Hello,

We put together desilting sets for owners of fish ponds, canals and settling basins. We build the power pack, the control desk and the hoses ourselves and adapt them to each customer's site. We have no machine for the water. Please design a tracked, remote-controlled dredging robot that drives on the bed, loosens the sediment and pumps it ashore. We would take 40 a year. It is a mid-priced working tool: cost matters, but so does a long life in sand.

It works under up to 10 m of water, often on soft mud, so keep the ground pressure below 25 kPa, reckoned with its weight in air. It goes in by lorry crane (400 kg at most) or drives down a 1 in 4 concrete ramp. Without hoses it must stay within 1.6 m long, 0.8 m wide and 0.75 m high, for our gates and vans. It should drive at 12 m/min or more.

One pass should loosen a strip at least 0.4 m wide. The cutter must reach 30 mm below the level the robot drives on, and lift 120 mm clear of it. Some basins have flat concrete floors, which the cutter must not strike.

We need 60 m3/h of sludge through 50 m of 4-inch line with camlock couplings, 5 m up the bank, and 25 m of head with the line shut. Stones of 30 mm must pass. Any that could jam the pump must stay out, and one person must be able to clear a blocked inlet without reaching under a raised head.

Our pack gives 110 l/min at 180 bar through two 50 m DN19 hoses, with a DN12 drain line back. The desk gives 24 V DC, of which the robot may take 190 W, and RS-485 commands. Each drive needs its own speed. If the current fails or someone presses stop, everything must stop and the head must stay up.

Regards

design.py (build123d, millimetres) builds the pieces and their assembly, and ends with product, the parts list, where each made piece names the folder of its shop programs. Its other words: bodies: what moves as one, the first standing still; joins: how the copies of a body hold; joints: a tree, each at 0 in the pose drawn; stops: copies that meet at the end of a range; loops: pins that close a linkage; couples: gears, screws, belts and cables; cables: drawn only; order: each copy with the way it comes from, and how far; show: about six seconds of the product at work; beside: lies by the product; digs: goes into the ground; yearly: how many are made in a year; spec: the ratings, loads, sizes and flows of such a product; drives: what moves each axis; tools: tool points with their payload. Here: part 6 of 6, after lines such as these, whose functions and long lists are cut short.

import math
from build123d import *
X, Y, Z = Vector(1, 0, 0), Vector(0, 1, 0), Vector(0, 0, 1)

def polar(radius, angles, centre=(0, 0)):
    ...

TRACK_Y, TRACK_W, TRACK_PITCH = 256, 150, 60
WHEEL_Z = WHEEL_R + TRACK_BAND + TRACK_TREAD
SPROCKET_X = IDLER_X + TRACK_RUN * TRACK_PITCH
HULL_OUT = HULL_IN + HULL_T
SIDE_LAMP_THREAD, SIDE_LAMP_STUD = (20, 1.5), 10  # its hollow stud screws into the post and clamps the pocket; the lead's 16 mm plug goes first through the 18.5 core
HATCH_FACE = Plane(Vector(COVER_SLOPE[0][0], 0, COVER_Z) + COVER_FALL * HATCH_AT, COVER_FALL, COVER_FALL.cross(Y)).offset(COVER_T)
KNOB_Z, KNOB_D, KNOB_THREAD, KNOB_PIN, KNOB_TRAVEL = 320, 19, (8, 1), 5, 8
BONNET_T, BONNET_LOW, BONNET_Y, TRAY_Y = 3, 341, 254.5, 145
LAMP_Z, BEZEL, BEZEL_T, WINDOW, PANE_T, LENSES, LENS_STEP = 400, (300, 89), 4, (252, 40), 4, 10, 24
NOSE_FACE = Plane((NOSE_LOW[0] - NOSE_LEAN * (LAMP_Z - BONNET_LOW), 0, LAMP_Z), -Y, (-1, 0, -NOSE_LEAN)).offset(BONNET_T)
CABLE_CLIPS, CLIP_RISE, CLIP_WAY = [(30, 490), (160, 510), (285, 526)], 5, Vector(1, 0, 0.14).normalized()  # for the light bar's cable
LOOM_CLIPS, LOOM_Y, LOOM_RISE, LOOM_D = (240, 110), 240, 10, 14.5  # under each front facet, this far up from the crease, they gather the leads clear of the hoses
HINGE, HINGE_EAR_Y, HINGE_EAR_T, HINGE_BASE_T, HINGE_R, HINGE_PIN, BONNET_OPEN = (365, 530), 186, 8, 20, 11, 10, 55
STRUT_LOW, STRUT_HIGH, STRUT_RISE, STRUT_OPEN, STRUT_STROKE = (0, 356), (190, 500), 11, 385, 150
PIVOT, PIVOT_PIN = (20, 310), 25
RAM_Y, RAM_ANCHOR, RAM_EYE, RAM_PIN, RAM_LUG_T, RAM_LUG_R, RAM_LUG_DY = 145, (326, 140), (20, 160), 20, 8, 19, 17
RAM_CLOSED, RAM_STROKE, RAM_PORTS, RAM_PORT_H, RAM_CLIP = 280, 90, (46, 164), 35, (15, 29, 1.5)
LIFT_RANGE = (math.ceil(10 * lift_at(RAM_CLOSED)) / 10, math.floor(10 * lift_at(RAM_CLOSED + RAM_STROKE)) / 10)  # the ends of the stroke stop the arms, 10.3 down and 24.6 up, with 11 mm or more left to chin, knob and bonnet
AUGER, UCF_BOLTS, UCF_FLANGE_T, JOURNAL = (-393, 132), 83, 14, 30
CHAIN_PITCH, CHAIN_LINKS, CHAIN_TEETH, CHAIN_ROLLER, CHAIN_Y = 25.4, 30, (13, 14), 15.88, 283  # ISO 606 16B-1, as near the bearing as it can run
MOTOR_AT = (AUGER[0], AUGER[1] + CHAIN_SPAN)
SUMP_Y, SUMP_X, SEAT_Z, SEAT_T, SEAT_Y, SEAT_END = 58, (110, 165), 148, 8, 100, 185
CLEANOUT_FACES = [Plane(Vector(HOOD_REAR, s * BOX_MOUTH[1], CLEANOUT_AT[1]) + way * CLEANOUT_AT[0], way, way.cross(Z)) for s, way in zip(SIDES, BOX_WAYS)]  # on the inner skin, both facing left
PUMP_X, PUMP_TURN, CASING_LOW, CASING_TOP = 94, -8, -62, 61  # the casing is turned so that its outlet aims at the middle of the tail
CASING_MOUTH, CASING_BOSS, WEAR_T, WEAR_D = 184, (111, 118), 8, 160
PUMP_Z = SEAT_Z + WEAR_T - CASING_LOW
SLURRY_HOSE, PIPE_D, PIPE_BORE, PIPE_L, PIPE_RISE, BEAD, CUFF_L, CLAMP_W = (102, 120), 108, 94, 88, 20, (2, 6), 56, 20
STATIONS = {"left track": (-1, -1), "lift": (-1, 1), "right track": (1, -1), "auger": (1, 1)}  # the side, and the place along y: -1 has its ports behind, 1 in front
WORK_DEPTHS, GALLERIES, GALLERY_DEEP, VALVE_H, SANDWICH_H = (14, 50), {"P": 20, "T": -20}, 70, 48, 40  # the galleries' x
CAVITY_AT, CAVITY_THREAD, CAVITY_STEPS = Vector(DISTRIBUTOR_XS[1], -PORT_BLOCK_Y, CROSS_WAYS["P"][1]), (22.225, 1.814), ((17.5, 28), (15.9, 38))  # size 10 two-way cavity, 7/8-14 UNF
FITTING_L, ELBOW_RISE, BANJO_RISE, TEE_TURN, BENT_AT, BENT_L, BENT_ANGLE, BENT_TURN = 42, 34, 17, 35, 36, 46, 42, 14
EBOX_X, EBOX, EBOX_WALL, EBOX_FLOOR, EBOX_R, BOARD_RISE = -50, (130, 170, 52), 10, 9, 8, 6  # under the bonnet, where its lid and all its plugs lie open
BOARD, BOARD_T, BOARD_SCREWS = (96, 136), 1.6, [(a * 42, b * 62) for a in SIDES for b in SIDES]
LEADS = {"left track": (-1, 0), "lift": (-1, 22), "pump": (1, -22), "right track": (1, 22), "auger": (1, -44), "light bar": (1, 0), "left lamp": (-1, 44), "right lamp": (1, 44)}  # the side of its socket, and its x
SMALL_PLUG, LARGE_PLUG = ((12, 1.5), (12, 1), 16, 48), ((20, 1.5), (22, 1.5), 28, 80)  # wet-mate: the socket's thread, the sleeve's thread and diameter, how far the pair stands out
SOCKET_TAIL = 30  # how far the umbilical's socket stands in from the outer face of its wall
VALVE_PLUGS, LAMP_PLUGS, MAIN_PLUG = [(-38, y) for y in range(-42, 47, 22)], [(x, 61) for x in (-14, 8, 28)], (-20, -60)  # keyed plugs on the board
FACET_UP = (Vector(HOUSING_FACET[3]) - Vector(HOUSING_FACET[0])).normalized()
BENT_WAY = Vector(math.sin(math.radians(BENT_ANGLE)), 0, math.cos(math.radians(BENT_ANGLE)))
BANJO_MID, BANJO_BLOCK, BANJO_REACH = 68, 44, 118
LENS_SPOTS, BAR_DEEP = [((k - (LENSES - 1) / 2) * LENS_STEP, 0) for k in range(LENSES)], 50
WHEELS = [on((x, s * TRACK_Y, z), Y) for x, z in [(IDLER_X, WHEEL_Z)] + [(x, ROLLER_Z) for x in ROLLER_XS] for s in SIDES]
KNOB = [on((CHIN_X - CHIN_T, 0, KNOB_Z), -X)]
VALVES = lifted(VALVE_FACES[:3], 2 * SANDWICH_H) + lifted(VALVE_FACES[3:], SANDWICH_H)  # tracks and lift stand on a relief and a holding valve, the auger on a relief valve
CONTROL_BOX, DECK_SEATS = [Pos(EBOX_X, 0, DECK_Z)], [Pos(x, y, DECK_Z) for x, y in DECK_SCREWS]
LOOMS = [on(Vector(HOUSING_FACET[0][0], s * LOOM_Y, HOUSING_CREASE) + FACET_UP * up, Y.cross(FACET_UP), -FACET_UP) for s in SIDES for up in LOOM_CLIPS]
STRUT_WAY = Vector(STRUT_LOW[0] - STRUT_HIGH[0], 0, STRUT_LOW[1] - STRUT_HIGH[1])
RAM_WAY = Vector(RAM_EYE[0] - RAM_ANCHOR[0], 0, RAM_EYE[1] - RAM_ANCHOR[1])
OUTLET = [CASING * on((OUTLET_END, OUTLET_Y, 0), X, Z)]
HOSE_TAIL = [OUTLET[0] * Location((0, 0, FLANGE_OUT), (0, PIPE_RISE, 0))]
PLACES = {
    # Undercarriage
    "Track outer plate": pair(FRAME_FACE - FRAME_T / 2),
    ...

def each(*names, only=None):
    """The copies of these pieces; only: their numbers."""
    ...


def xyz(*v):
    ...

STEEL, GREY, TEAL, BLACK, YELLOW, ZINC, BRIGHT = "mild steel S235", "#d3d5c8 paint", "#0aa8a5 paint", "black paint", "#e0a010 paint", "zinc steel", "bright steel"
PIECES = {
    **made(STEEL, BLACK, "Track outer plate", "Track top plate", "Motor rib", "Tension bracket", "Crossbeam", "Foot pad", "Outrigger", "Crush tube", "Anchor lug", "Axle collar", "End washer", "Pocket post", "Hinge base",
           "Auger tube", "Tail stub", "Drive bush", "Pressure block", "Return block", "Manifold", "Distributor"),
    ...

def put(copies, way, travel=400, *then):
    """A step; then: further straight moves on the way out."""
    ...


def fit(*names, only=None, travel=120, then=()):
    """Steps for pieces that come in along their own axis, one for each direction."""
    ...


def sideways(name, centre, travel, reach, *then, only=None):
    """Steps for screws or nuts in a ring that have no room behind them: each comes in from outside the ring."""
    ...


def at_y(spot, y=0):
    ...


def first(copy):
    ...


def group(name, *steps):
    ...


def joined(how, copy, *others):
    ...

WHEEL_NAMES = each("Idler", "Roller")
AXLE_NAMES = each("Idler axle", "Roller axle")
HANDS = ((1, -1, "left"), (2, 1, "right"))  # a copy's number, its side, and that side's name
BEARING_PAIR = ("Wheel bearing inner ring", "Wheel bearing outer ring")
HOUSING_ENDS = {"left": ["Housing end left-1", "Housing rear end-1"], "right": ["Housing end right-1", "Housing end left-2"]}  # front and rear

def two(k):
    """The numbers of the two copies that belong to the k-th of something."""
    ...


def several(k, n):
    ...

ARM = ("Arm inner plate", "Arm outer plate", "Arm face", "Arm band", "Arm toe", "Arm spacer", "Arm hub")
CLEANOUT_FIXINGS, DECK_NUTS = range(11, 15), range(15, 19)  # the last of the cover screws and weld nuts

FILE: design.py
BODIES = {
    "chassis": each("Crossbeam"),
    **{f"{hand} sprocket": each("Travel motor shaft", "Sprocket hub", "Track sprocket", "End washer", "Hub screw", only=[k]) + each("Sprocket bolt", only=several(k, 6)) for k, _, hand in HANDS},
    **{wheel.lower().replace("-", " "): [wheel, *each("Wheel bearing outer ring", "Wheel seal", only=two(k))] for k, wheel in enumerate(WHEEL_NAMES, 1)},
    "head": each(*ARM, "Pivot bush", "Grease nipple", "Hood", "Arm pad", "Arm doubler", "End plate", "Drive plate", "Gusset", "Case block", "Case post", "Case bolt", "Chain cover", "Box roof", "Box floor", "Box side left", "Box side right",
                 "Grid", "Cleanout cover", "Vent plug", "Throat plate", "Sump", "Pump seat", "Rod lug", "Bearing unit housing", "Grease cap", "End bearing bolt", "End bearing washer", "Dome nut", "Drive bearing bolt", "Auger motor", "Auger motor washer",
                 "Auger motor bolt", "Bent fitting", "Roller chain", "Rubbing plate", "Tensioner stud", "Tensioner nut", "Front shoe", "Rear shoe", "Tensioner strap", "Tensioner slide", "Shoe screw", "Slide screw",
                 "Wear plate", "Pump casing", "Pump foot bolt", "Pump gasket", "Housing gasket", "Pilot ring", "Pump cover", "Pump cover bolt",
                 "Bearing housing", "Bearing housing screw", "Pump bearing outer ring", "Bore circlip", "Lip seal", "Seal seat", "Pump motor", "Pump motor screw", "Pump fitting", "Flange gasket", "Discharge flange", "Flange bolt",
                 "Discharge pipe", "Hose cuff", "Hose clamp")
    + each("Cylinder pin", "Cylinder clip", only=(3, 4)) + each("Cylinder grub screw", only=range(5, 9)) + each("Cover screw", "Weld nut", only=CLEANOUT_FIXINGS) + each("Oil plug", only=(1, 2)) + ["Drain elbow-1"],
    "auger": each("Auger tube", "Flight left", "Flight right", "Cutting bar", "Tail stub", "Drive bush", "Drive shaft", "Drive key", "Cross bolt", "Cross bolt nut", "Bearing unit ring", "Bearing grub screw", "Auger sprocket") + ["Sprocket set screw-2"],
    "auger motor shaft": each("Auger motor shaft", "Motor sprocket") + ["Sprocket set screw-1"],
    "impeller": each("Impeller", "Pump shaft", "Pump bearing inner ring", "Shaft circlip", "Seal bellows", "Impeller key", "Impeller washer", "Impeller bolt", "Pump motor shaft"),
    **{f"{hand} barrel": each("Cylinder barrel", "Cylinder elbow", "Cylinder fitting", only=[k]) for k, _, hand in HANDS},
    **{f"{hand} rod": [f"Cylinder rod-{k}"] for k, _, hand in HANDS},
    "bonnet": each("Bonnet top", "Bonnet side left", "Bonnet side right", "Bonnet tray", "Bonnet sill", "Lock tongue", "Hinge ear", "Strut tab", "Strut tube stud", "Lamp bezel", "Lamp pane", "Light bar", "Light bar lenses",
                   "Bezel screw", "Bezel washer", "Bezel nut", "Handle plate", "Handle screw", "Handle nut", "Cable clip") + ["Strut nut-2"],
    "strut tube": each("Strut tube"),
    "strut rod": each("Strut rod"),
    "knob": each("Lock knob"),
}

# All welds are MAG fillets or corner seams; those of the bonnet, the housings and the crush tubes are ground flush. Screws without a lock nut are set in thread locker, which also seals the pump cover's and the axles' threads; the wear plate is bedded in flange sealant.
JOINS = [
    *joined("weld", "Discharge pipe-1", "Discharge flange-1"),
    *joined("weld", "Chin plate-1", "Chin-1", "Chin side left-1", "Chin side right-1"),
    *joined("weld", "Bonnet top-1", "Bonnet side left-1", "Bonnet side right-1", "Bonnet tray-1", "Bonnet sill-1", "Strut tab-1", *each("Hinge ear")),
    *joined("weld", "Bonnet sill-1", "Lock tongue-1", "Bonnet side left-1", "Bonnet side right-1"),
    *joined("weld", "Hood-1", "End plate-1", "Drive plate-1", "Box roof-1", "Box floor-1", "Box side left-1", "Box side right-1", "Arm inner plate-1", "Arm outer plate-1", "Gusset-1", "Gusset-2"),
    *joined("weld", "Drive plate-1", "Arm pad-1", *each("Gusset", "Case block", "Case post")),
    *joined("press", "Rubbing plate-1", *each("Tensioner stud")),
    *joined("weld", "Arm pad-1", "Arm inner plate-2", "Arm outer plate-2", "Gusset-3", "Gusset-4"),
    *joined("weld", "Throat plate-1", "Box roof-1", "Box floor-1", "Box side left-1", "Box side right-1", "Sump-1", "Pump seat-1", *each("Rod lug")),
    *joined("weld", "Sump-1", "Pump seat-1"),
    *joined("weld", "Arm doubler-1", "Hood-1", "End plate-1"),
    *joined("weld", "Grid-1", "Box roof-1", "Box floor-1", "Box side left-1", "Box side right-1"),
    *[[plate, copy, "weld"] for plate, copy in zip(["Housing side left-1"] * 2 + ["Housing side right-1"] * 2 + ["Tail plate-1"] * 2 + ["Rear cover-1"] * 4 + ["Box side left-1"] * 2 + ["Box side right-1"] * 2 + ["Chin plate-1"] * 4, each("Weld nut"))],
    ["Housing end right-1", "Edge guard-1", "glue"],
    ["Tail plate-1", "Tail guard-1", "glue"],
    ["Hatch-1", "Hatch guard-1", "glue"],
    *joined("glue", "Bonnet tray-1", *each("Cable clip")),
    *joined("weld", "Auger tube-1", "Flight left-1", "Flight right-1", "Cutting bar-1", "Tail stub-1", "Drive bush-1"),
    *joined("weld", "Cutting bar-1", "Flight left-1", "Flight right-1"),
    *joined("press", "Pump shaft-1", *each("Pump bearing inner ring"), "Seal bellows-1"),
    ["Bearing housing-1", "Lip seal-1", "press"],
    ["Pump cover-1", "Seal seat-1", "press"],
    *[[cap, housing, "press"] for cap, housing in zip(each("Grease cap"), each("Bearing unit housing"))],
    ["Shaft circlip-1", "Pump shaft-1", "snap"],
    ["Bore circlip-1", "Bearing housing-1", "snap"],
    ["Hose cuff-1", "Discharge pipe-1", "press"],
    *joined("clamp", "Hose cuff-1", *each("Hose clamp")),
    *joined("glue", "Light bar-1", "Light bar lenses-1"),  # the lamps' maker pots their lenses
    *[[lamp, glass, "glue"] for lamp, glass in zip(each("Side lamp"), each("Side lamp lens"))],
]
for k, _, hand in HANDS:
    ends = HOUSING_ENDS[hand]
    JOINS += joined("weld", f"Track top plate-{k}", f"Track outer plate-{k}", f"Track inner plate-{k}")
    JOINS += joined("weld", f"Track inner plate-{k}", "Crossbeam-1", f"Outrigger-{k}", f"Tension bracket-{k + 1}", *each("Motor rib", only=two(k)))
    JOINS += joined("weld", f"Track outer plate-{k}", f"Tension bracket-{3 * k - 2}")
    JOINS += joined("weld", f"Outrigger-{k}", *each("Anchor lug", only=two(k)), f"Crush tube-{k}")
    JOINS += joined("weld", "Crossbeam-1", f"Foot pad-{k}")
    JOINS += joined("weld", f"Hull side {hand}-1", "Tail plate-1", f"Manifold shelf-{k}", f"Housing floor-{k}", f"Chin side {hand}-1", *ends)
    JOINS += joined("weld", f"Housing side {hand}-1", f"Housing floor-{k}", f"Pocket post-{k}", *ends)
    JOINS += joined("weld", f"Housing floor-{k}", f"Pocket post-{k}", *ends)
    JOINS += joined("weld", ends[0], f"Chin side {hand}-1", *each("Inner pivot lug", "Outer pivot lug", only=[k]))
    JOINS += joined("glue", ends[0], *each("Loom clip", only=two(k)))
    JOINS += joined("weld", "Chin-1", f"Chin side {hand}-1")
    JOINS += joined("weld", f"Box side {hand}-1", "Box roof-1", "Box floor-1")
    JOINS += joined("weld", f"Arm inner plate-{k}", *each("Arm hub", "Arm band", "Arm toe", only=[k]), *each("Arm spacer", only=two(k)))
    JOINS += joined("weld", f"Arm outer plate-{k}", *each("Arm face", "Arm band", "Arm toe", only=[k]))
    JOINS += joined("press", f"Arm hub-{k}", *each("Pivot bush", only=two(k)))
    JOINS += joined("snap", f"Pivot clip-{k}", f"Pivot pin-{k}")
JOINS += [[clip, pin, "snap"] for clip, pin in zip(each("Cylinder clip"), each("Cylinder pin"))]
for k, (wheel, axle) in enumerate(zip(WHEEL_NAMES, AXLE_NAMES), 1):
    JOINS += joined("press", wheel, *each("Wheel bearing outer ring", "Wheel seal", only=two(k))) + joined("glue", axle, *each("Axle spacer", only=two(k)))  # retaining compound, which also keeps the water out


def hinge(name, base, moves, at, axis=Y, **more):
    return {"name": name, "type": "hinge", "on": base, "moves": moves, "at": xyz(at), "axis": xyz(axis), **more}


def slide(name, base, moves, at, axis, travel, **more):
    return {**hinge(name, base, moves, at, axis, **more), "type": "slide", "range": travel}


WHEEL_BODIES = [wheel.lower().replace("-", " ") for wheel in WHEEL_NAMES]
RAM_OUT, STRUT_OUT = RAM_WAY.length - RAM_CLOSED, STRUT_WAY.length - STRUT_OPEN + STRUT_STROKE
JOINTS = [
    *[hinge(f"{hand} track", "chassis", f"{hand} sprocket", (SPROCKET_X, s * TRACK_Y, WHEEL_Z), -Y) for _, s, hand in HANDS],
    *[hinge(name, "chassis", name, at.position, -Y) for name, at in zip(WHEEL_BODIES, WHEELS)],
    hinge("lift", "chassis", "head", at_y(PIVOT), range=list(LIFT_RANGE), holds_by=["Cylinder barrel-1", "Cylinder rod-1"]),
    *[hinge(f"{hand} cylinder swing", "chassis", f"{hand} barrel", at_y(RAM_ANCHOR, s * RAM_Y)) for _, s, hand in HANDS],
    *[slide(f"{hand} cylinder stroke", f"{hand} barrel", f"{hand} rod", at_y(RAM_EYE, s * RAM_Y), RAM_WAY.normalized(), [-RAM_OUT, RAM_STROKE - RAM_OUT]) for _, s, hand in HANDS],
    hinge("auger motor", "head", "auger motor shaft", at_y(MOTOR_AT, CHAIN_Y), -Y),
    hinge("auger", "head", "auger", at_y(AUGER), -Y),
    hinge("pump", "head", "impeller", (PUMP_X, 0, PUMP_Z), -Z),
    slide("lock", "chassis", "knob", KNOB[0].position, -X, [0, KNOB_TRAVEL]),
    hinge("bonnet", "chassis", "bonnet", at_y(HINGE), range=[0, BONNET_OPEN], after={"lock": KNOB_TRAVEL}, holds_by=["Strut tube-1", "Strut rod-1"]),
    hinge("strut swing", "bonnet", "strut tube", at_y(STRUT_HIGH, HULL_OUT + STRUT_RISE)),
    slide("strut stroke", "strut tube", "strut rod", at_y(STRUT_LOW, HULL_OUT + STRUT_RISE), STRUT_WAY.normalized(), [-STRUT_OUT, STRUT_STROKE - STRUT_OUT]),
]


def run(d, finish, *points):
    return {"d": d, "finish": finish, "through": [[body, xyz(at), xyz(Vector(way).normalized())] for body, at, way in points]}


def hose(d, *points):
    return run(d, "black rubber", *points)


def mouth(copy, way=Z, rise=0, reach=FITTING_L, into=False):
    """Where a hose or cable leaves a fitting, or comes into it."""
    name, k = copy.rsplit("-", 1)
    at = PLACES[name][int(k) - 1]
    start, end = ((at * Pos(Z * rise + way * r)).position for r in (0, reach))
    return next((body for body, copies in BODIES.items() if copy in copies), "chassis"), end, start - end if into else end - start


def banjo(copy, into=False):
    return mouth(copy, X, BANJO_RISE, into=into)


def bent(copy, into=False):
    return mouth(copy, BENT_WAY, BENT_AT, BENT_L, into)


def via(*points, body="chassis"):
    return [(body, at, way) for at, way in points]


def lead(name, start, *points, d=5):
    """A cable through the loom's clips and over the hull's wall to its plug on the control box."""
    k, (side, x) = list(LEADS).index(name) + 1, LEADS[name]
    y, z = polar(LOOM_D / 2 - 2.8, [LOOM_PLACES[x]])[0]
    clips = [((at * Pos(0, side * y, LOOM_RISE - z)).position, -FACET_UP) for at in LOOMS[1 + side:3 + side]]
    way = [((a, side * (b + y), c + z), (u, side * v, w)) for (a, b, c), (u, v, w) in LOOM_WAY]
    turn = EBOX_X + x + LOOM_WAY[-1][0][1] + y - EBOX[1] / 2 - SMALL_PLUG[3]
    way += [((turn, *way[-1][0][1:]), -X)] * (turn < way[-1][0][0] - 10)
    return run(d, "grey plastic", start, *points, *via(*clips, *way), mouth(f"Small plug-{k}", reach=SMALL_PLUG[3], into=True))


def to_board(copy, spot):
    body, start, way = mouth(copy, -Z, reach=9)
    return run(2, "grey plastic", (body, start + Z * math.copysign(4, start.Y * spot[1]), way), ("chassis", (CONTROL_BOX[0] * Pos(*spot, TERMINAL_Z)).position, -Z))


def valve_box(axis):
    return "chassis", (VALVES[list(STATIONS).index(axis)] * Pos(-14, 0, VALVE_H + 6)).position, -X


LOOM_WAY = [((104, 204, 361), (-1, -0.7, 0)), ((20, 159, 374), (-1, 0, 0))]  # on the right: points and headings
LOOM_PLACES = {44: 180, 22: 108, 0: 252, -22: 36, -44: 324}  # where a lead lies in the loom, by its socket's x: the first to leave is the innermost
TERMINAL_Z = EBOX_FLOOR + BOARD_RISE + BOARD_T + 12
# Supplies, all from the power pack on the bank through the umbilical. Oil: 180 bar at the pack's relief valve, 95 of its 110 l/min (pump 52, auger 25, tracks 14, lift 4); 2 x 50 m of DN19 take 20 bar of that, and 45 in cold water.
# The pump motor's case drain goes ashore in DN12, which holds the case under 2 bar at 2 l/min.
# 24 V DC, 8 A (27 V at the desk, for 50 m of 4 mm2), fused at the desk and on the board (10 A), and again for each plug (2 A, self-resetting). The board makes 5 V, 50 mA, for its controller and RS-485 link.
# Left track, right track, lift and auger: each by its proportional NG6 valve, whose two coils (24 V, 1.25 A at most) are pulsed by two MOSFETs through a three-core cable. Pump: by its flow cartridge, one coil and one MOSFET.
# A shunt for each valve lets the controller hold the coil's current, whatever the supply and the coil's heat. The valves meter the oil, so each axis has its own speed whatever the others ask.
# Relief valves hold tracks, lift and auger to 130 bar when they stall; counterbalance valves shut the lines of tracks and lift without power. The pump has 125 bar at its rated torque and 150 at its peak.
# Light bar (1.25 A) and side lamps (0.13 A each): one MOSFET, three lamp cables.
# The stop button is on the operator's desk: it cuts the 24 V and the power pack, and all five valves spring shut.
# Lines that stand still are steel tube; the others are compact hose SAE 100R17, 210 bar, which bends on 50 (DN6), 55 (DN8), 65 (DN10) and 90 (DN12).
CABLES = [
    *[run(15, ZINC, banjo(f"Supply fitting-{k}"), banjo(f"Supply fitting-{k + 4}", True)) for k in range(1, 5)],
    run(10, ZINC, mouth("Straight fitting-1"), *via(((630, -150, 345), (1, 0.1, -0.2))), mouth("Motor fitting-1", into=True)),
    run(10, ZINC, mouth("Straight fitting-2"), *via(((630, -116, 305), (1, 0.1, -0.1))), mouth("Motor fitting-2", into=True)),
    run(10, ZINC, mouth("Straight fitting-3"), *via(((635, 146, 349), X), ((690, 146, 290), -Z)), mouth("Motor fitting-3", into=True)),
    run(10, ZINC, mouth("Straight fitting-4"), *via(((547, 124, 299), (1, -0.2, -0.2)), ((605, 105, 283), (1, -0.2, -0.4))), mouth("Motor fitting-4", into=True)),
    hose(12, mouth("Tee fitting-1", Z, ELBOW_RISE), mouth("Cylinder fitting-1", into=True)),
    hose(12, mouth("Tee fitting-2", Z, ELBOW_RISE), *via(((208, -131, 305), (-1, 0.2, -0.7)), ((184, -133, 254), (0.1, -0.2, -1))), banjo("Cylinder elbow-1", True)),
    hose(12, mouth("Tee fitting-1", X, ELBOW_RISE), *via(((320, 20, 415), Y), ((220, 140, 340), (-1, 0.2, -0.8))), mouth("Cylinder fitting-2", into=True)),
    hose(12, mouth("Tee fitting-2", X, ELBOW_RISE), *via(((239, 21, 334), (-0.6, 1, -0.2)), ((203, 81, 306), (-0.6, 0.8, -1)), ((188, 126, 236), (0.4, 0.5, -1))), banjo("Cylinder elbow-2", True)),
    hose(20, mouth("Pump fitting-1"), *via(((132, -163, 410), (1, -0.8, 0)), body="head"), *via(((291, -153, 430), (1, 1, 0.3))), bent("Elbow fitting-1", True)),
    hose(20, mouth("Pump fitting-2"), *via(((140, 164, 411), (1, 0.6, 0.2)), body="head"), *via(((294, 134, 440), (0.8, -1, 0.2))), bent("Elbow fitting-2", True)),
    hose(14, banjo("Drain elbow-1"), *via(((242, 134, 464), (1, 0, 0.7))), banjo("Drain elbow-2", True)),
    hose(18, bent("Bent fitting-1"), *via(((-213, 288, 348), (1, 0.9, 0.1)), ((-130, 322, 362), (1, 0.15, 0.2)), body="head"), *via(((111, 293, 365), (1, -0.15, -0.3))), mouth("Auger fitting-2", into=True)),
    hose(18, bent("Bent fitting-2"), *via(((-218, 257, 365), (1, 0.9, 0)), ((-116, 299, 370), (1, 0.15, 0.2)), body="head"), *via(((111, 271, 365), (1, -0.15, -0.3))), mouth("Auger fitting-1", into=True)),
    *[hose(28, mouth(f"Banjo body-{k}", X, BANJO_MID, BANJO_REACH), *via(((720, s * 125, 455), (1, 0, -1.1)), ((960, s * 152, 210), (1, 0, -0.9)), ((1400, s * 108 + 18, 14), X), ((1930, s * 28 - 34, 14), (1, -0.3 - 0.15 * s, 0)),
                                                                              ((2300, s * 28 - 244, 14), (1, -0.5, 0)))) for k, s, _ in HANDS],
    hose(20, banjo("Drain outlet-1"), *via(((750, 90, 490), (1, 0.3, -1.1)), ((990, 182, 215), (1, 0.1, -1)), ((1400, 156, 10), X), ((1930, 24, 10), (1, -0.45, 0)), ((2300, -186, 10), (1, -0.5, 0)))),
    # The discharge hose is a whip of 4 inch corrugated slurry hose, 6 bar, which bends on 350; the low crossbeam and the long gap in the tail let it keep 355 or more over the whole lift.
    hose(SLURRY_HOSE[1], mouth("Hose cuff-1", reach=CUFF_L), *via(((772, 0, 256), (1, 0, -0.2))), mouth("Hose coupling-1", -Z, reach=0.1, into=True)),
    # Wire stockings on the two oil hoses take the umbilical's pull to the towing eyes; the drain hose, the cable and, with slack, the delivery line are lashed to them
    *[run(5, "stainless steel", mouth(f"Towing eye-{k}", reach=41), *via(((945, s * 151, 225), (1, 0, -0.6)))) for k, s, _ in HANDS],
    lead("left track", valve_box("left track"), *via(((335, -212, 485), (-1, -0.7, -0.3)))),
    lead("lift", valve_box("lift"), *via(((340, -180, 498), (-0.7, -1, 0)))),
    lead("pump", ("chassis", CAVITY_AT + Vector(33, 18, 0), Y), *via(((535, 160, 470), (-0.3, 1, 0.15)), ((480, 205, 485), -X))),
    lead("right track", valve_box("right track"), *via(((340, 185, 497), (-0.5, 1, 0)))),
    lead("auger", valve_box("auger"), *via(((335, 228, 468), (-1, 0.6, 0.2)))),
    lead("light bar", ("bonnet", NOSE_FACE.from_local_coords((-100, 0, -BONNET_T - PANE_T - BAR_DEEP)), X), *via(((-60, 156, 455), (1, 0, 0.5)), *[((x, TRAY_Y + BONNET_T + CLIP_RISE, z), CLIP_WAY) for x, z in CABLE_CLIPS], body="bonnet"),
         *via(((322, 156, 502), (0.5, 0.2, -1)), ((353, 196, 480), Y))),  # a loop under the rear cover pays out as the bonnet opens
    *[lead(f"{hand} lamp", mouth(f"Side lamp-{k}", -Z, reach=SIDE_LAMP_STUD), *via(((374, s * 223, 411), (-1, 0, 0.2)), ((309, s * 224, 465), (-1, 0.3 * s, 0.4))), d=4) for k, s, hand in HANDS],
    *[to_board(f"Small socket-{k}", spot) for k, spot in enumerate(VALVE_PLUGS + LAMP_PLUGS, 1)],
    to_board("Supply socket-1", MAIN_PLUG),
    run(11, "grey plastic", mouth("Umbilical socket-1", -Z, reach=SOCKET_TAIL), *via(((600, -270, 279), -X), ((300, -270, 279), -X), ((76, -203, 338), (-1, 0, 0.3)), ((-36, -214, 366), (-1, 0.1, 0.2))), mouth("Supply plug-1", reach=LARGE_PLUG[3], into=True)),
    run(11, "grey plastic", mouth("Umbilical plug-1", reach=LARGE_PLUG[3]), *via(((1000, -200, 190), (1, 0.4, -1.1)), ((1400, -114, 5.5), X), ((1930, -84, 5.5), (1, -0.15, 0)), ((2300, -296, 5.5), (1, -0.5, 0)))),
]

ORDER = [
    group("crossbeam", first("Crossbeam-1"), put(each("Foot pad"), Z)),
    *[group(f"{hand} outrigger", first(f"Outrigger-{k}"), put(f"Crush tube-{k}", -s * Y)) for k, s, hand in HANDS],
    group("track frame", first("@crossbeam"), *[[put(f"Track inner plate-{k}", s * Y), put(f"@{hand} outrigger", Z), put(each("Anchor lug", only=two(k)), -X), put(each("Motor rib", only=two(k)), X), put(f"Track top plate-{k}", Z),
                                                  put(f"Track outer plate-{k}", s * Y), put(each("Tension bracket", only=two(k)), Z)] for k, s, hand in HANDS]),
    first("@track frame"),
    *[group(f"{hand} housing side", first(f"Housing side {hand}-1"), fit("Weld nut", only=two(k), travel=10, then=[-s * Y * 100])) for k, s, hand in HANDS],
    group("tail plate", first("Tail plate-1"), fit("Weld nut", only=(5, 6))),
    group("chin plate", first("Chin plate-1"), fit("Weld nut", only=DECK_NUTS)),
    group("hull", first("@tail plate"), *[[put(f"Hull side {hand}-1", -X), put(f"Manifold shelf-{k}", Z), put(f"Housing floor-{k}", s * Y), put(HOUSING_ENDS[hand], Z), put(f"Pocket post-{k}", Z), put(f"@{hand} housing side", Z + s * Y),
                                           put(each("Inner pivot lug", "Outer pivot lug", only=[k]), -X), put(f"Chin side {hand}-1", -X)] for k, s, hand in HANDS], put("@chin plate", Z), put("Chin-1", -X)),
    *[group(name, first(wheel), put(each(*BEARING_PAIR, only=[2 * k - 1]), -Y, 120), put(axle, Y, 200), put(each(*BEARING_PAIR, only=[2 * k]), Y, 120), fit("Axle spacer", "Wheel seal", only=two(k)), fit("Idler shim", only=[k]) if k < 3 else [])
      for k, (name, wheel, axle) in enumerate(zip(WHEEL_BODIES, WHEEL_NAMES, AXLE_NAMES), 1)],
    *fit("Tension screw", "Tension nut", travel=75),
    *[put(f"@{name}", -X if name.startswith("idler") else -Z) for name in WHEEL_BODIES],
    put(each("Roller shim"), -Z),
    *fit("Roller bolt", travel=60),
    *fit("Oil plug", only=(3, 4), travel=60),
    *[step for k, s, _ in HANDS for step in (put(each("Travel motor", "Travel motor shaft", only=[k]), -s * Y, 64, X * 300), *fit("Travel motor bolt", only=several(k, 4)), *fit("Sprocket hub", only=[k]))],
    *fit("End washer", "Hub screw"),
    *fit("Track sprocket", "Sprocket bolt"),
    # The tracks go on while nothing stands over them: the idlers slide back, and each slack track is lifted over its wheels from the side. The collars and screws then draw it taut
    *[{"put": [copy], "in_place": "wound"} for copy in each("Rubber track")],
    *fit("Axle collar", "Axle nut", travel=60),
    *fit("Motor fitting"),
    *[group(f"{hand} manifold", first(f"Manifold-{k}"), fit("Gallery plug", only=two(k)), fit("Supply fitting", only=two(k + 2)), fit("Straight fitting", only=two(k)), fit(("Tee fitting", "Auger fitting")[k - 1]), fit("Relief valve", only=two(k)),
            *stack) for (k, _, hand), stack in zip(HANDS, ([fit("Holding valve", "Solenoid valve", only=(1, 2)), fit("Valve screw", only=range(1, 9), travel=140)],
                                                           [fit("Holding valve", "Solenoid valve", only=[3]), fit("Valve screw", only=range(9, 13), travel=140), fit("Motor valve", "Motor valve screw")]))],
    group("control box", first("Control box-1"), fit("Small socket", "Supply socket", "Board standoff", "Driver board", "Board screw", "Control gasket", "Control lid", "Lid screw"), put("Deck-1", -Z), fit("Control box screw")),
    group("fitted hull", first("@hull"), {"put": ["Edge guard-1", "Tail guard-1"], "in_place": "wound"}, *[fit("Loom clip", only=two(k), travel=10, then=[-s * Y * 150, Z * 400]) for k, s, _ in HANDS],
          put("Umbilical socket-1", -X, 110, Y * 200, Z * 400),
          *[put(f"Side pocket {hand}-1", s * Y) for _, s, hand in HANDS], fit("Pocket screw"), *[put(each("Side lamp", "Side lamp lens", only=[k]), s * Y) for k, s, _ in HANDS],
          *[[put(f"@{hand} manifold", Z, 1, -s * Y * 20, Z * 400), *fit("Manifold washer", "Manifold bolt", only=two(k), travel=30, then=[-s * Y * 100, -Z * 300])] for k, s, hand in HANDS],
          fit("Socket nut", "Towing eye", "Towing eye nut", travel=40)),
    put("@fitted hull", Z),
    *fit("Foot washer", "Foot bolt", only=(1, 2)),
    *[step for k, s, _ in HANDS for name, n in (("Foot nut", k), ("Foot washer", k + 2), ("Pad bolt", k)) for step in fit(name, only=[n], travel=30, then=[-s * Y * 120, Z * 400])],
    *[group(f"{hand} arm", first(f"Arm inner plate-{k}"), put(f"Arm hub-{k}", X), put(each("Arm spacer", only=two(k)), s * Y), put(f"Arm outer plate-{k}", s * Y), put(f"Arm band-{k}", Z - X), put(f"Arm toe-{k}", Z - X),
            put(f"Arm face-{k}", s * Y)) for k, s, hand in HANDS],
    group("auger", first("Auger tube-1"), put("Flight left-1", -Y), put("Flight right-1", Y), fit("Cutting bar"), put("Tail stub-1", -Y), put("Drive bush-1", Y),
          *[put(each("Bearing unit housing", "Bearing unit ring", only=[k]), s * Y) for k, s, _ in HANDS], fit("Bearing grub screw", only=(1, 2)), fit("Grease cap")),
    *[group(name.lower(), first(f"{name}-1"), fit("Sprocket set screw", only=[k])) for k, name in enumerate(("Motor sprocket", "Auger sprocket"), 1)],
    group("chain drive", first("@motor sprocket"), put("@auger sprocket", Y), {"put": ["Roller chain-1"], "in_place": "wound"}),
    group("rubbing plate", first("Rubbing plate-1"), put(each("Tensioner stud"), Y)),
    *[group(name.lower(), first(f"{name}-1"), put(f"{shoe}-1", -Y), fit("Shoe screw", only=two(k))) for k, name, shoe in ((1, "Tensioner slide", "Front shoe"), (2, "Tensioner strap", "Rear shoe"))],
    *[group(f"{hand} box side", first(f"Box side {hand}-1"), fit("Weld nut", only=two(k + 5), travel=30)) for k, _, hand in HANDS],
    group("head", first("Hood-1"), put("End plate-1", -Y), put("Arm doubler-1", -X), put("Drive plate-1", Y), put("Arm pad-1", Y), put(each("Gusset", only=(1, 2)), Z), put(each("Gusset", only=(3, 4)), Y), put(each("Case block", "Case post"), Y),
          put("Box floor-1", X), put("@left box side", -Y), put("@right box side", Y), put("Grid-1", Z), put("Box roof-1", Z), put("Throat plate-1", X), put("Sump-1", X), put("Pump seat-1", Z), put(each("Rod lug"), X),
          put("@left arm", X), put("@right arm", X), fit("Pivot bush", "Grease nipple", travel=60), put("@auger", -X), sideways("End bearing bolt", at_y(AUGER), 30.5, 45, -X * 400), sideways("Drive bearing bolt", at_y(AUGER), 25.5, 45, -X * 400),
          fit("End bearing washer", "Dome nut", "Vent plug"), *[put(f"Cleanout cover-{k}", -s * face.z_dir, 8, X * 400) for (k, s, _), face in zip(HANDS, CLEANOUT_FACES)], fit("Cover screw", only=CLEANOUT_FIXINGS, travel=20, then=[-Z * 200]),
          put("Drive shaft-1", Y), fit("Bearing grub screw", only=[3]), fit("Bearing grub screw", only=[4], travel=8, then=[Z * 45, -X * 300]),
          fit("Cross bolt", "Cross bolt nut", "Drive key", travel=40), put(each("Auger motor", "Auger motor shaft"), -Y, 65, Z * 200),
          *[fit("Auger motor washer", "Auger motor bolt", only=two(k), travel=26, then=[s * X * 200]) for k, s, _ in HANDS], fit("Bent fitting"),
          put("@rubbing plate", Y), fit("Tensioner nut"), put("@chain drive", Y), put("@tensioner strap", Y), put("@tensioner slide", Y), fit("Slide screw"), put("Chain cover-1", Y), fit("Case bolt"),
          *[put(each("Cylinder barrel", "Cylinder rod", only=[k]), X) for k, _, _ in HANDS], fit("Cylinder pin", only=(3, 4)), put(each("Cylinder clip", only=(3, 4)), -Z),
          fit("Cylinder grub screw", only=range(5, 9)), fit("Cylinder fitting", "Cylinder elbow")),
    put("@head", -X, 900),
    *fit("Pivot pin"),
    put(each("Pivot clip"), Z),
    *fit("Cylinder pin", only=(1, 2), travel=60),
    put(each("Cylinder clip", only=(1, 2)), -Z),
    *fit("Cylinder grub screw", only=range(1, 5)),
    *fit("Pivot grub screw"),
    group("pump rotor", first("Pump shaft-1"), put(each("Pump bearing inner ring", "Pump bearing outer ring"), Z), put("Shaft circlip-1", Z)),
    group("pump cover", first("Pump cover-1"), put("Seal seat-1", -Z), put("Housing gasket-1", Z)),
    group("pump head", first("Bearing housing-1"), put("@pump rotor", Z), put("Bore circlip-1", Z), put("Lip seal-1", -Z), put("@pump cover", -Z), fit("Bearing housing screw"), put("Seal bellows-1", -Z), fit("Impeller key"), put("Impeller-1", -Z),
          fit("Impeller washer", "Impeller bolt"), fit("Oil plug", only=(1, 2))),
    group("hose tail", first("Discharge flange-1"), put("Discharge pipe-1", OUTLET[0].z_axis.direction)),
    group("pump", first("Pump casing-1"), put("Wear plate-1", -Z), put("Pump gasket-1", Z), put("@pump head", Z), fit("Pump cover bolt", "Pilot ring"), put(each("Pump motor", "Pump motor shaft"), Z), fit("Pump motor screw", "Pump fitting"),
          fit("Drain elbow", only=[1]), fit("Flange gasket"), put("@hose tail", OUTLET[0].z_axis.direction), fit("Flange bolt", "Hose cuff"), *[fit("Hose clamp", only=[k]) for k in (1, 2)]),
    put("@pump", Z, 500),
    *fit("Pump foot bolt"),
    *fit("Umbilical plug", "Hose coupling"),
    group("pump valve", first("Pump valve-1"), put(each("Cavity ring", "Nose ring"), -X, 60)),
    group("distributor", first("Distributor-1"), put("@pump valve", X), fit("Elbow fitting"), fit("Supply fitting", only=range(1, 5)), fit("Drain elbow", only=[2])),
    group("rear cover", first("Rear cover-1"), fit("Weld nut", only=range(7, 11)), put(each("Hinge base"), Z), fit("Hinge base screw"), put("@distributor", -Z), fit("Distributor screw", "Port ring", "Drain ring"),
          put("Pressure block-1", Z), put("Return block-1", Z), fit("Port block screw", "Test point", "Drain outlet"), *[put(each("Banjo body", "Banjo bolt", only=[k]), s * Y) for k, s, _ in HANDS]),
    put("@rear cover", Z),
    group("hatch", first("Hatch-1"), {"put": ["Hatch guard-1"], "in_place": "wound"}),
    put("@hatch", HATCH_FACE.z_dir, 15, X * 400),
    *fit("Cover screw", only=range(1, 11), travel=25),
    *fit("Bonnet buffer"),
    *fit("Buffer nut", travel=12, then=[X * 50, Z * 400]),
    put(each("Lock body", "Lock knob"), -X, 60),
    *fit("Lock nut", travel=80, then=[Z * 400]),
    put("@control box", Z),  # wired, shut and tested on the bench; every lead then plugs in from outside
    *fit("Deck screw"),
    *fit("Small plug", "Supply plug", travel=14, then=[Z * 400]),
    group("bonnet", first("Bonnet top-1"), put("Bonnet tray-1", -Z), put(each("Hinge ear", "Strut tab"), -Z), put("Bonnet side left-1", -Y), put("Bonnet side right-1", Y), put("Bonnet sill-1", -Z), put("Lock tongue-1", -Z),
          fit("Lamp bezel", "Handle plate"), put("Lamp pane-1", -NOSE_FACE.z_dir, 70), put(each("Light bar", "Light bar lenses"), -NOSE_FACE.z_dir, 30), fit("Bezel screw", "Handle screw"), fit("Bezel washer", "Bezel nut", "Handle nut", travel=20), fit("Cable clip", travel=4, then=[-Z * 300])),
    {**put("@bonnet", Z), "aside": {"Lock knob-1": [-KNOB_TRAVEL, 0, 0]}},
    *fit("Hinge pin"),
    put(each("Strut tube stud", "Strut tube", "Strut rod", "Strut rod stud"), Y, 20, Vector(90, -20, -5), Vector(110, -265, 0), Vector(155, 65, -570)),
    *fit("Strut nut", travel=9, then=[-Z * 15, Vector(5, -48, 0), -Z * 550]),
    *fit("Skirt standoff"),
    *[put(f"Skirt {hand}-1", s * Y) for _, s, hand in HANDS],
    *fit("Skirt washer", "Skirt screw"),
]

SLUDGE_BAR, OIL_BAR, WATER_BAR = 3, 180, 1  # 25 m of sludge against a shut hose, the power pack's relief valve, and 10 m of water over the control box

product = {
    "name": "Tracked hydraulic dredging robot",
    "yearly": 40,
    "pieces": PIECES,
    "bodies": BODIES,
    "joins": JOINS,
    "joints": JOINTS,
    "loops": [*[{"between": [f"{hand} rod", "head"], "at": xyz(at_y(RAM_EYE, s * RAM_Y)), "axis": xyz(Y)} for _, s, hand in HANDS],
              {"between": ["strut rod", "chassis"], "at": xyz(at_y(STRUT_LOW, HULL_OUT + STRUT_RISE)), "axis": xyz(Y)}],
    "couples": [{"follows": "auger", "drive": "auger motor", "between": ["Auger sprocket-1", "Motor sprocket-1"], "belt": "Roller chain-1"},
                *[{"follows": name, "drive": f"{HANDS[n % 2][2]} track", "between": [wheel, f"Track sprocket-{n % 2 + 1}"], "belt": f"Rubber track-{n % 2 + 1}"} for n, (name, wheel) in enumerate(zip(WHEEL_BODIES, WHEEL_NAMES))]],

    "stops": [{"joint": "bonnet", "at": 0, "between": ["Bonnet sill-1", "Bonnet buffer-1"]}],
    # The lift's "brake" is its counterbalance valve. The tracks have none: their valves shut the lines, but on a slope the motors' own leakage lets the robot creep
    "drives": [*[{"joint": f"{hand} track", "by": each("Travel motor", "Travel motor shaft", only=[k]), "rated": 400, "peak": 560, "speed": 126} for k, _, hand in HANDS],
               {"joint": "lift", "by": ["Cylinder barrel-1", "Cylinder rod-1"], "rated": 3400, "peak": 5000, "speed": 10, "brake": True},
               {"joint": "auger motor", "by": each("Auger motor", "Auger motor shaft"), "rated": 300, "peak": 380, "speed": 720},
               {"joint": "pump", "by": each("Pump motor", "Pump motor shaft"), "rated": 34, "peak": 41, "speed": 15000}],
    "tools": [{"on": "Hood-1", "at": xyz(at_y(AUGER)), "payload_kg": 40}],  # the robot has no rated load: this is an estimate of the sludge in the head
    "digs": each("Hood", "End plate", "Drive plate", "Flight left", "Flight right", "Cutting bar", "Box floor", "Box side left", "Box side right", "Arm pad", "Chain cover", "Arm doubler"),
    "beside": each("Hose coupling"),
    "cables": CABLES,
    "order": ORDER,
    "show": [{"light": True, "seconds": 0.4},
             {"move": {"lift": LIFT_RANGE[1], "left track": 120, "right track": 120}, "seconds": 1.5},
             {"move": {"lift": 0, "auger motor": 360, "left track": 240, "right track": 240}, "seconds": 1.5},
             {"move": {"auger motor": 1440, "pump": 3600, "left track": 480, "right track": 480}, "seconds": 3, "steady": True}],
    "spec": {"grams": 350000,
             "volts": 24, "watts": 190, "ip": 68,
             "loads": [*[{"in": copy, "bar": SLUDGE_BAR} for copy in each("Pump casing", "Pump cover", "Discharge pipe", "Discharge flange")],
                       *[{"in": copy, "bar": OIL_BAR} for copy in each("Manifold", "Distributor", "Pressure block")],
                       *[{"in": copy, "bar": WATER_BAR} for copy in each("Control box", "Control lid")]],
             "flows": [{"of": "water", "bar": SLUDGE_BAR, "in": xyz(PUMP_X, 0, SEAT_Z + WEAR_T + 5), "out": xyz((HOSE_TAIL[0] * Pos(0, 0, PIPE_L - 10)).position), "bore": 40}]},
}
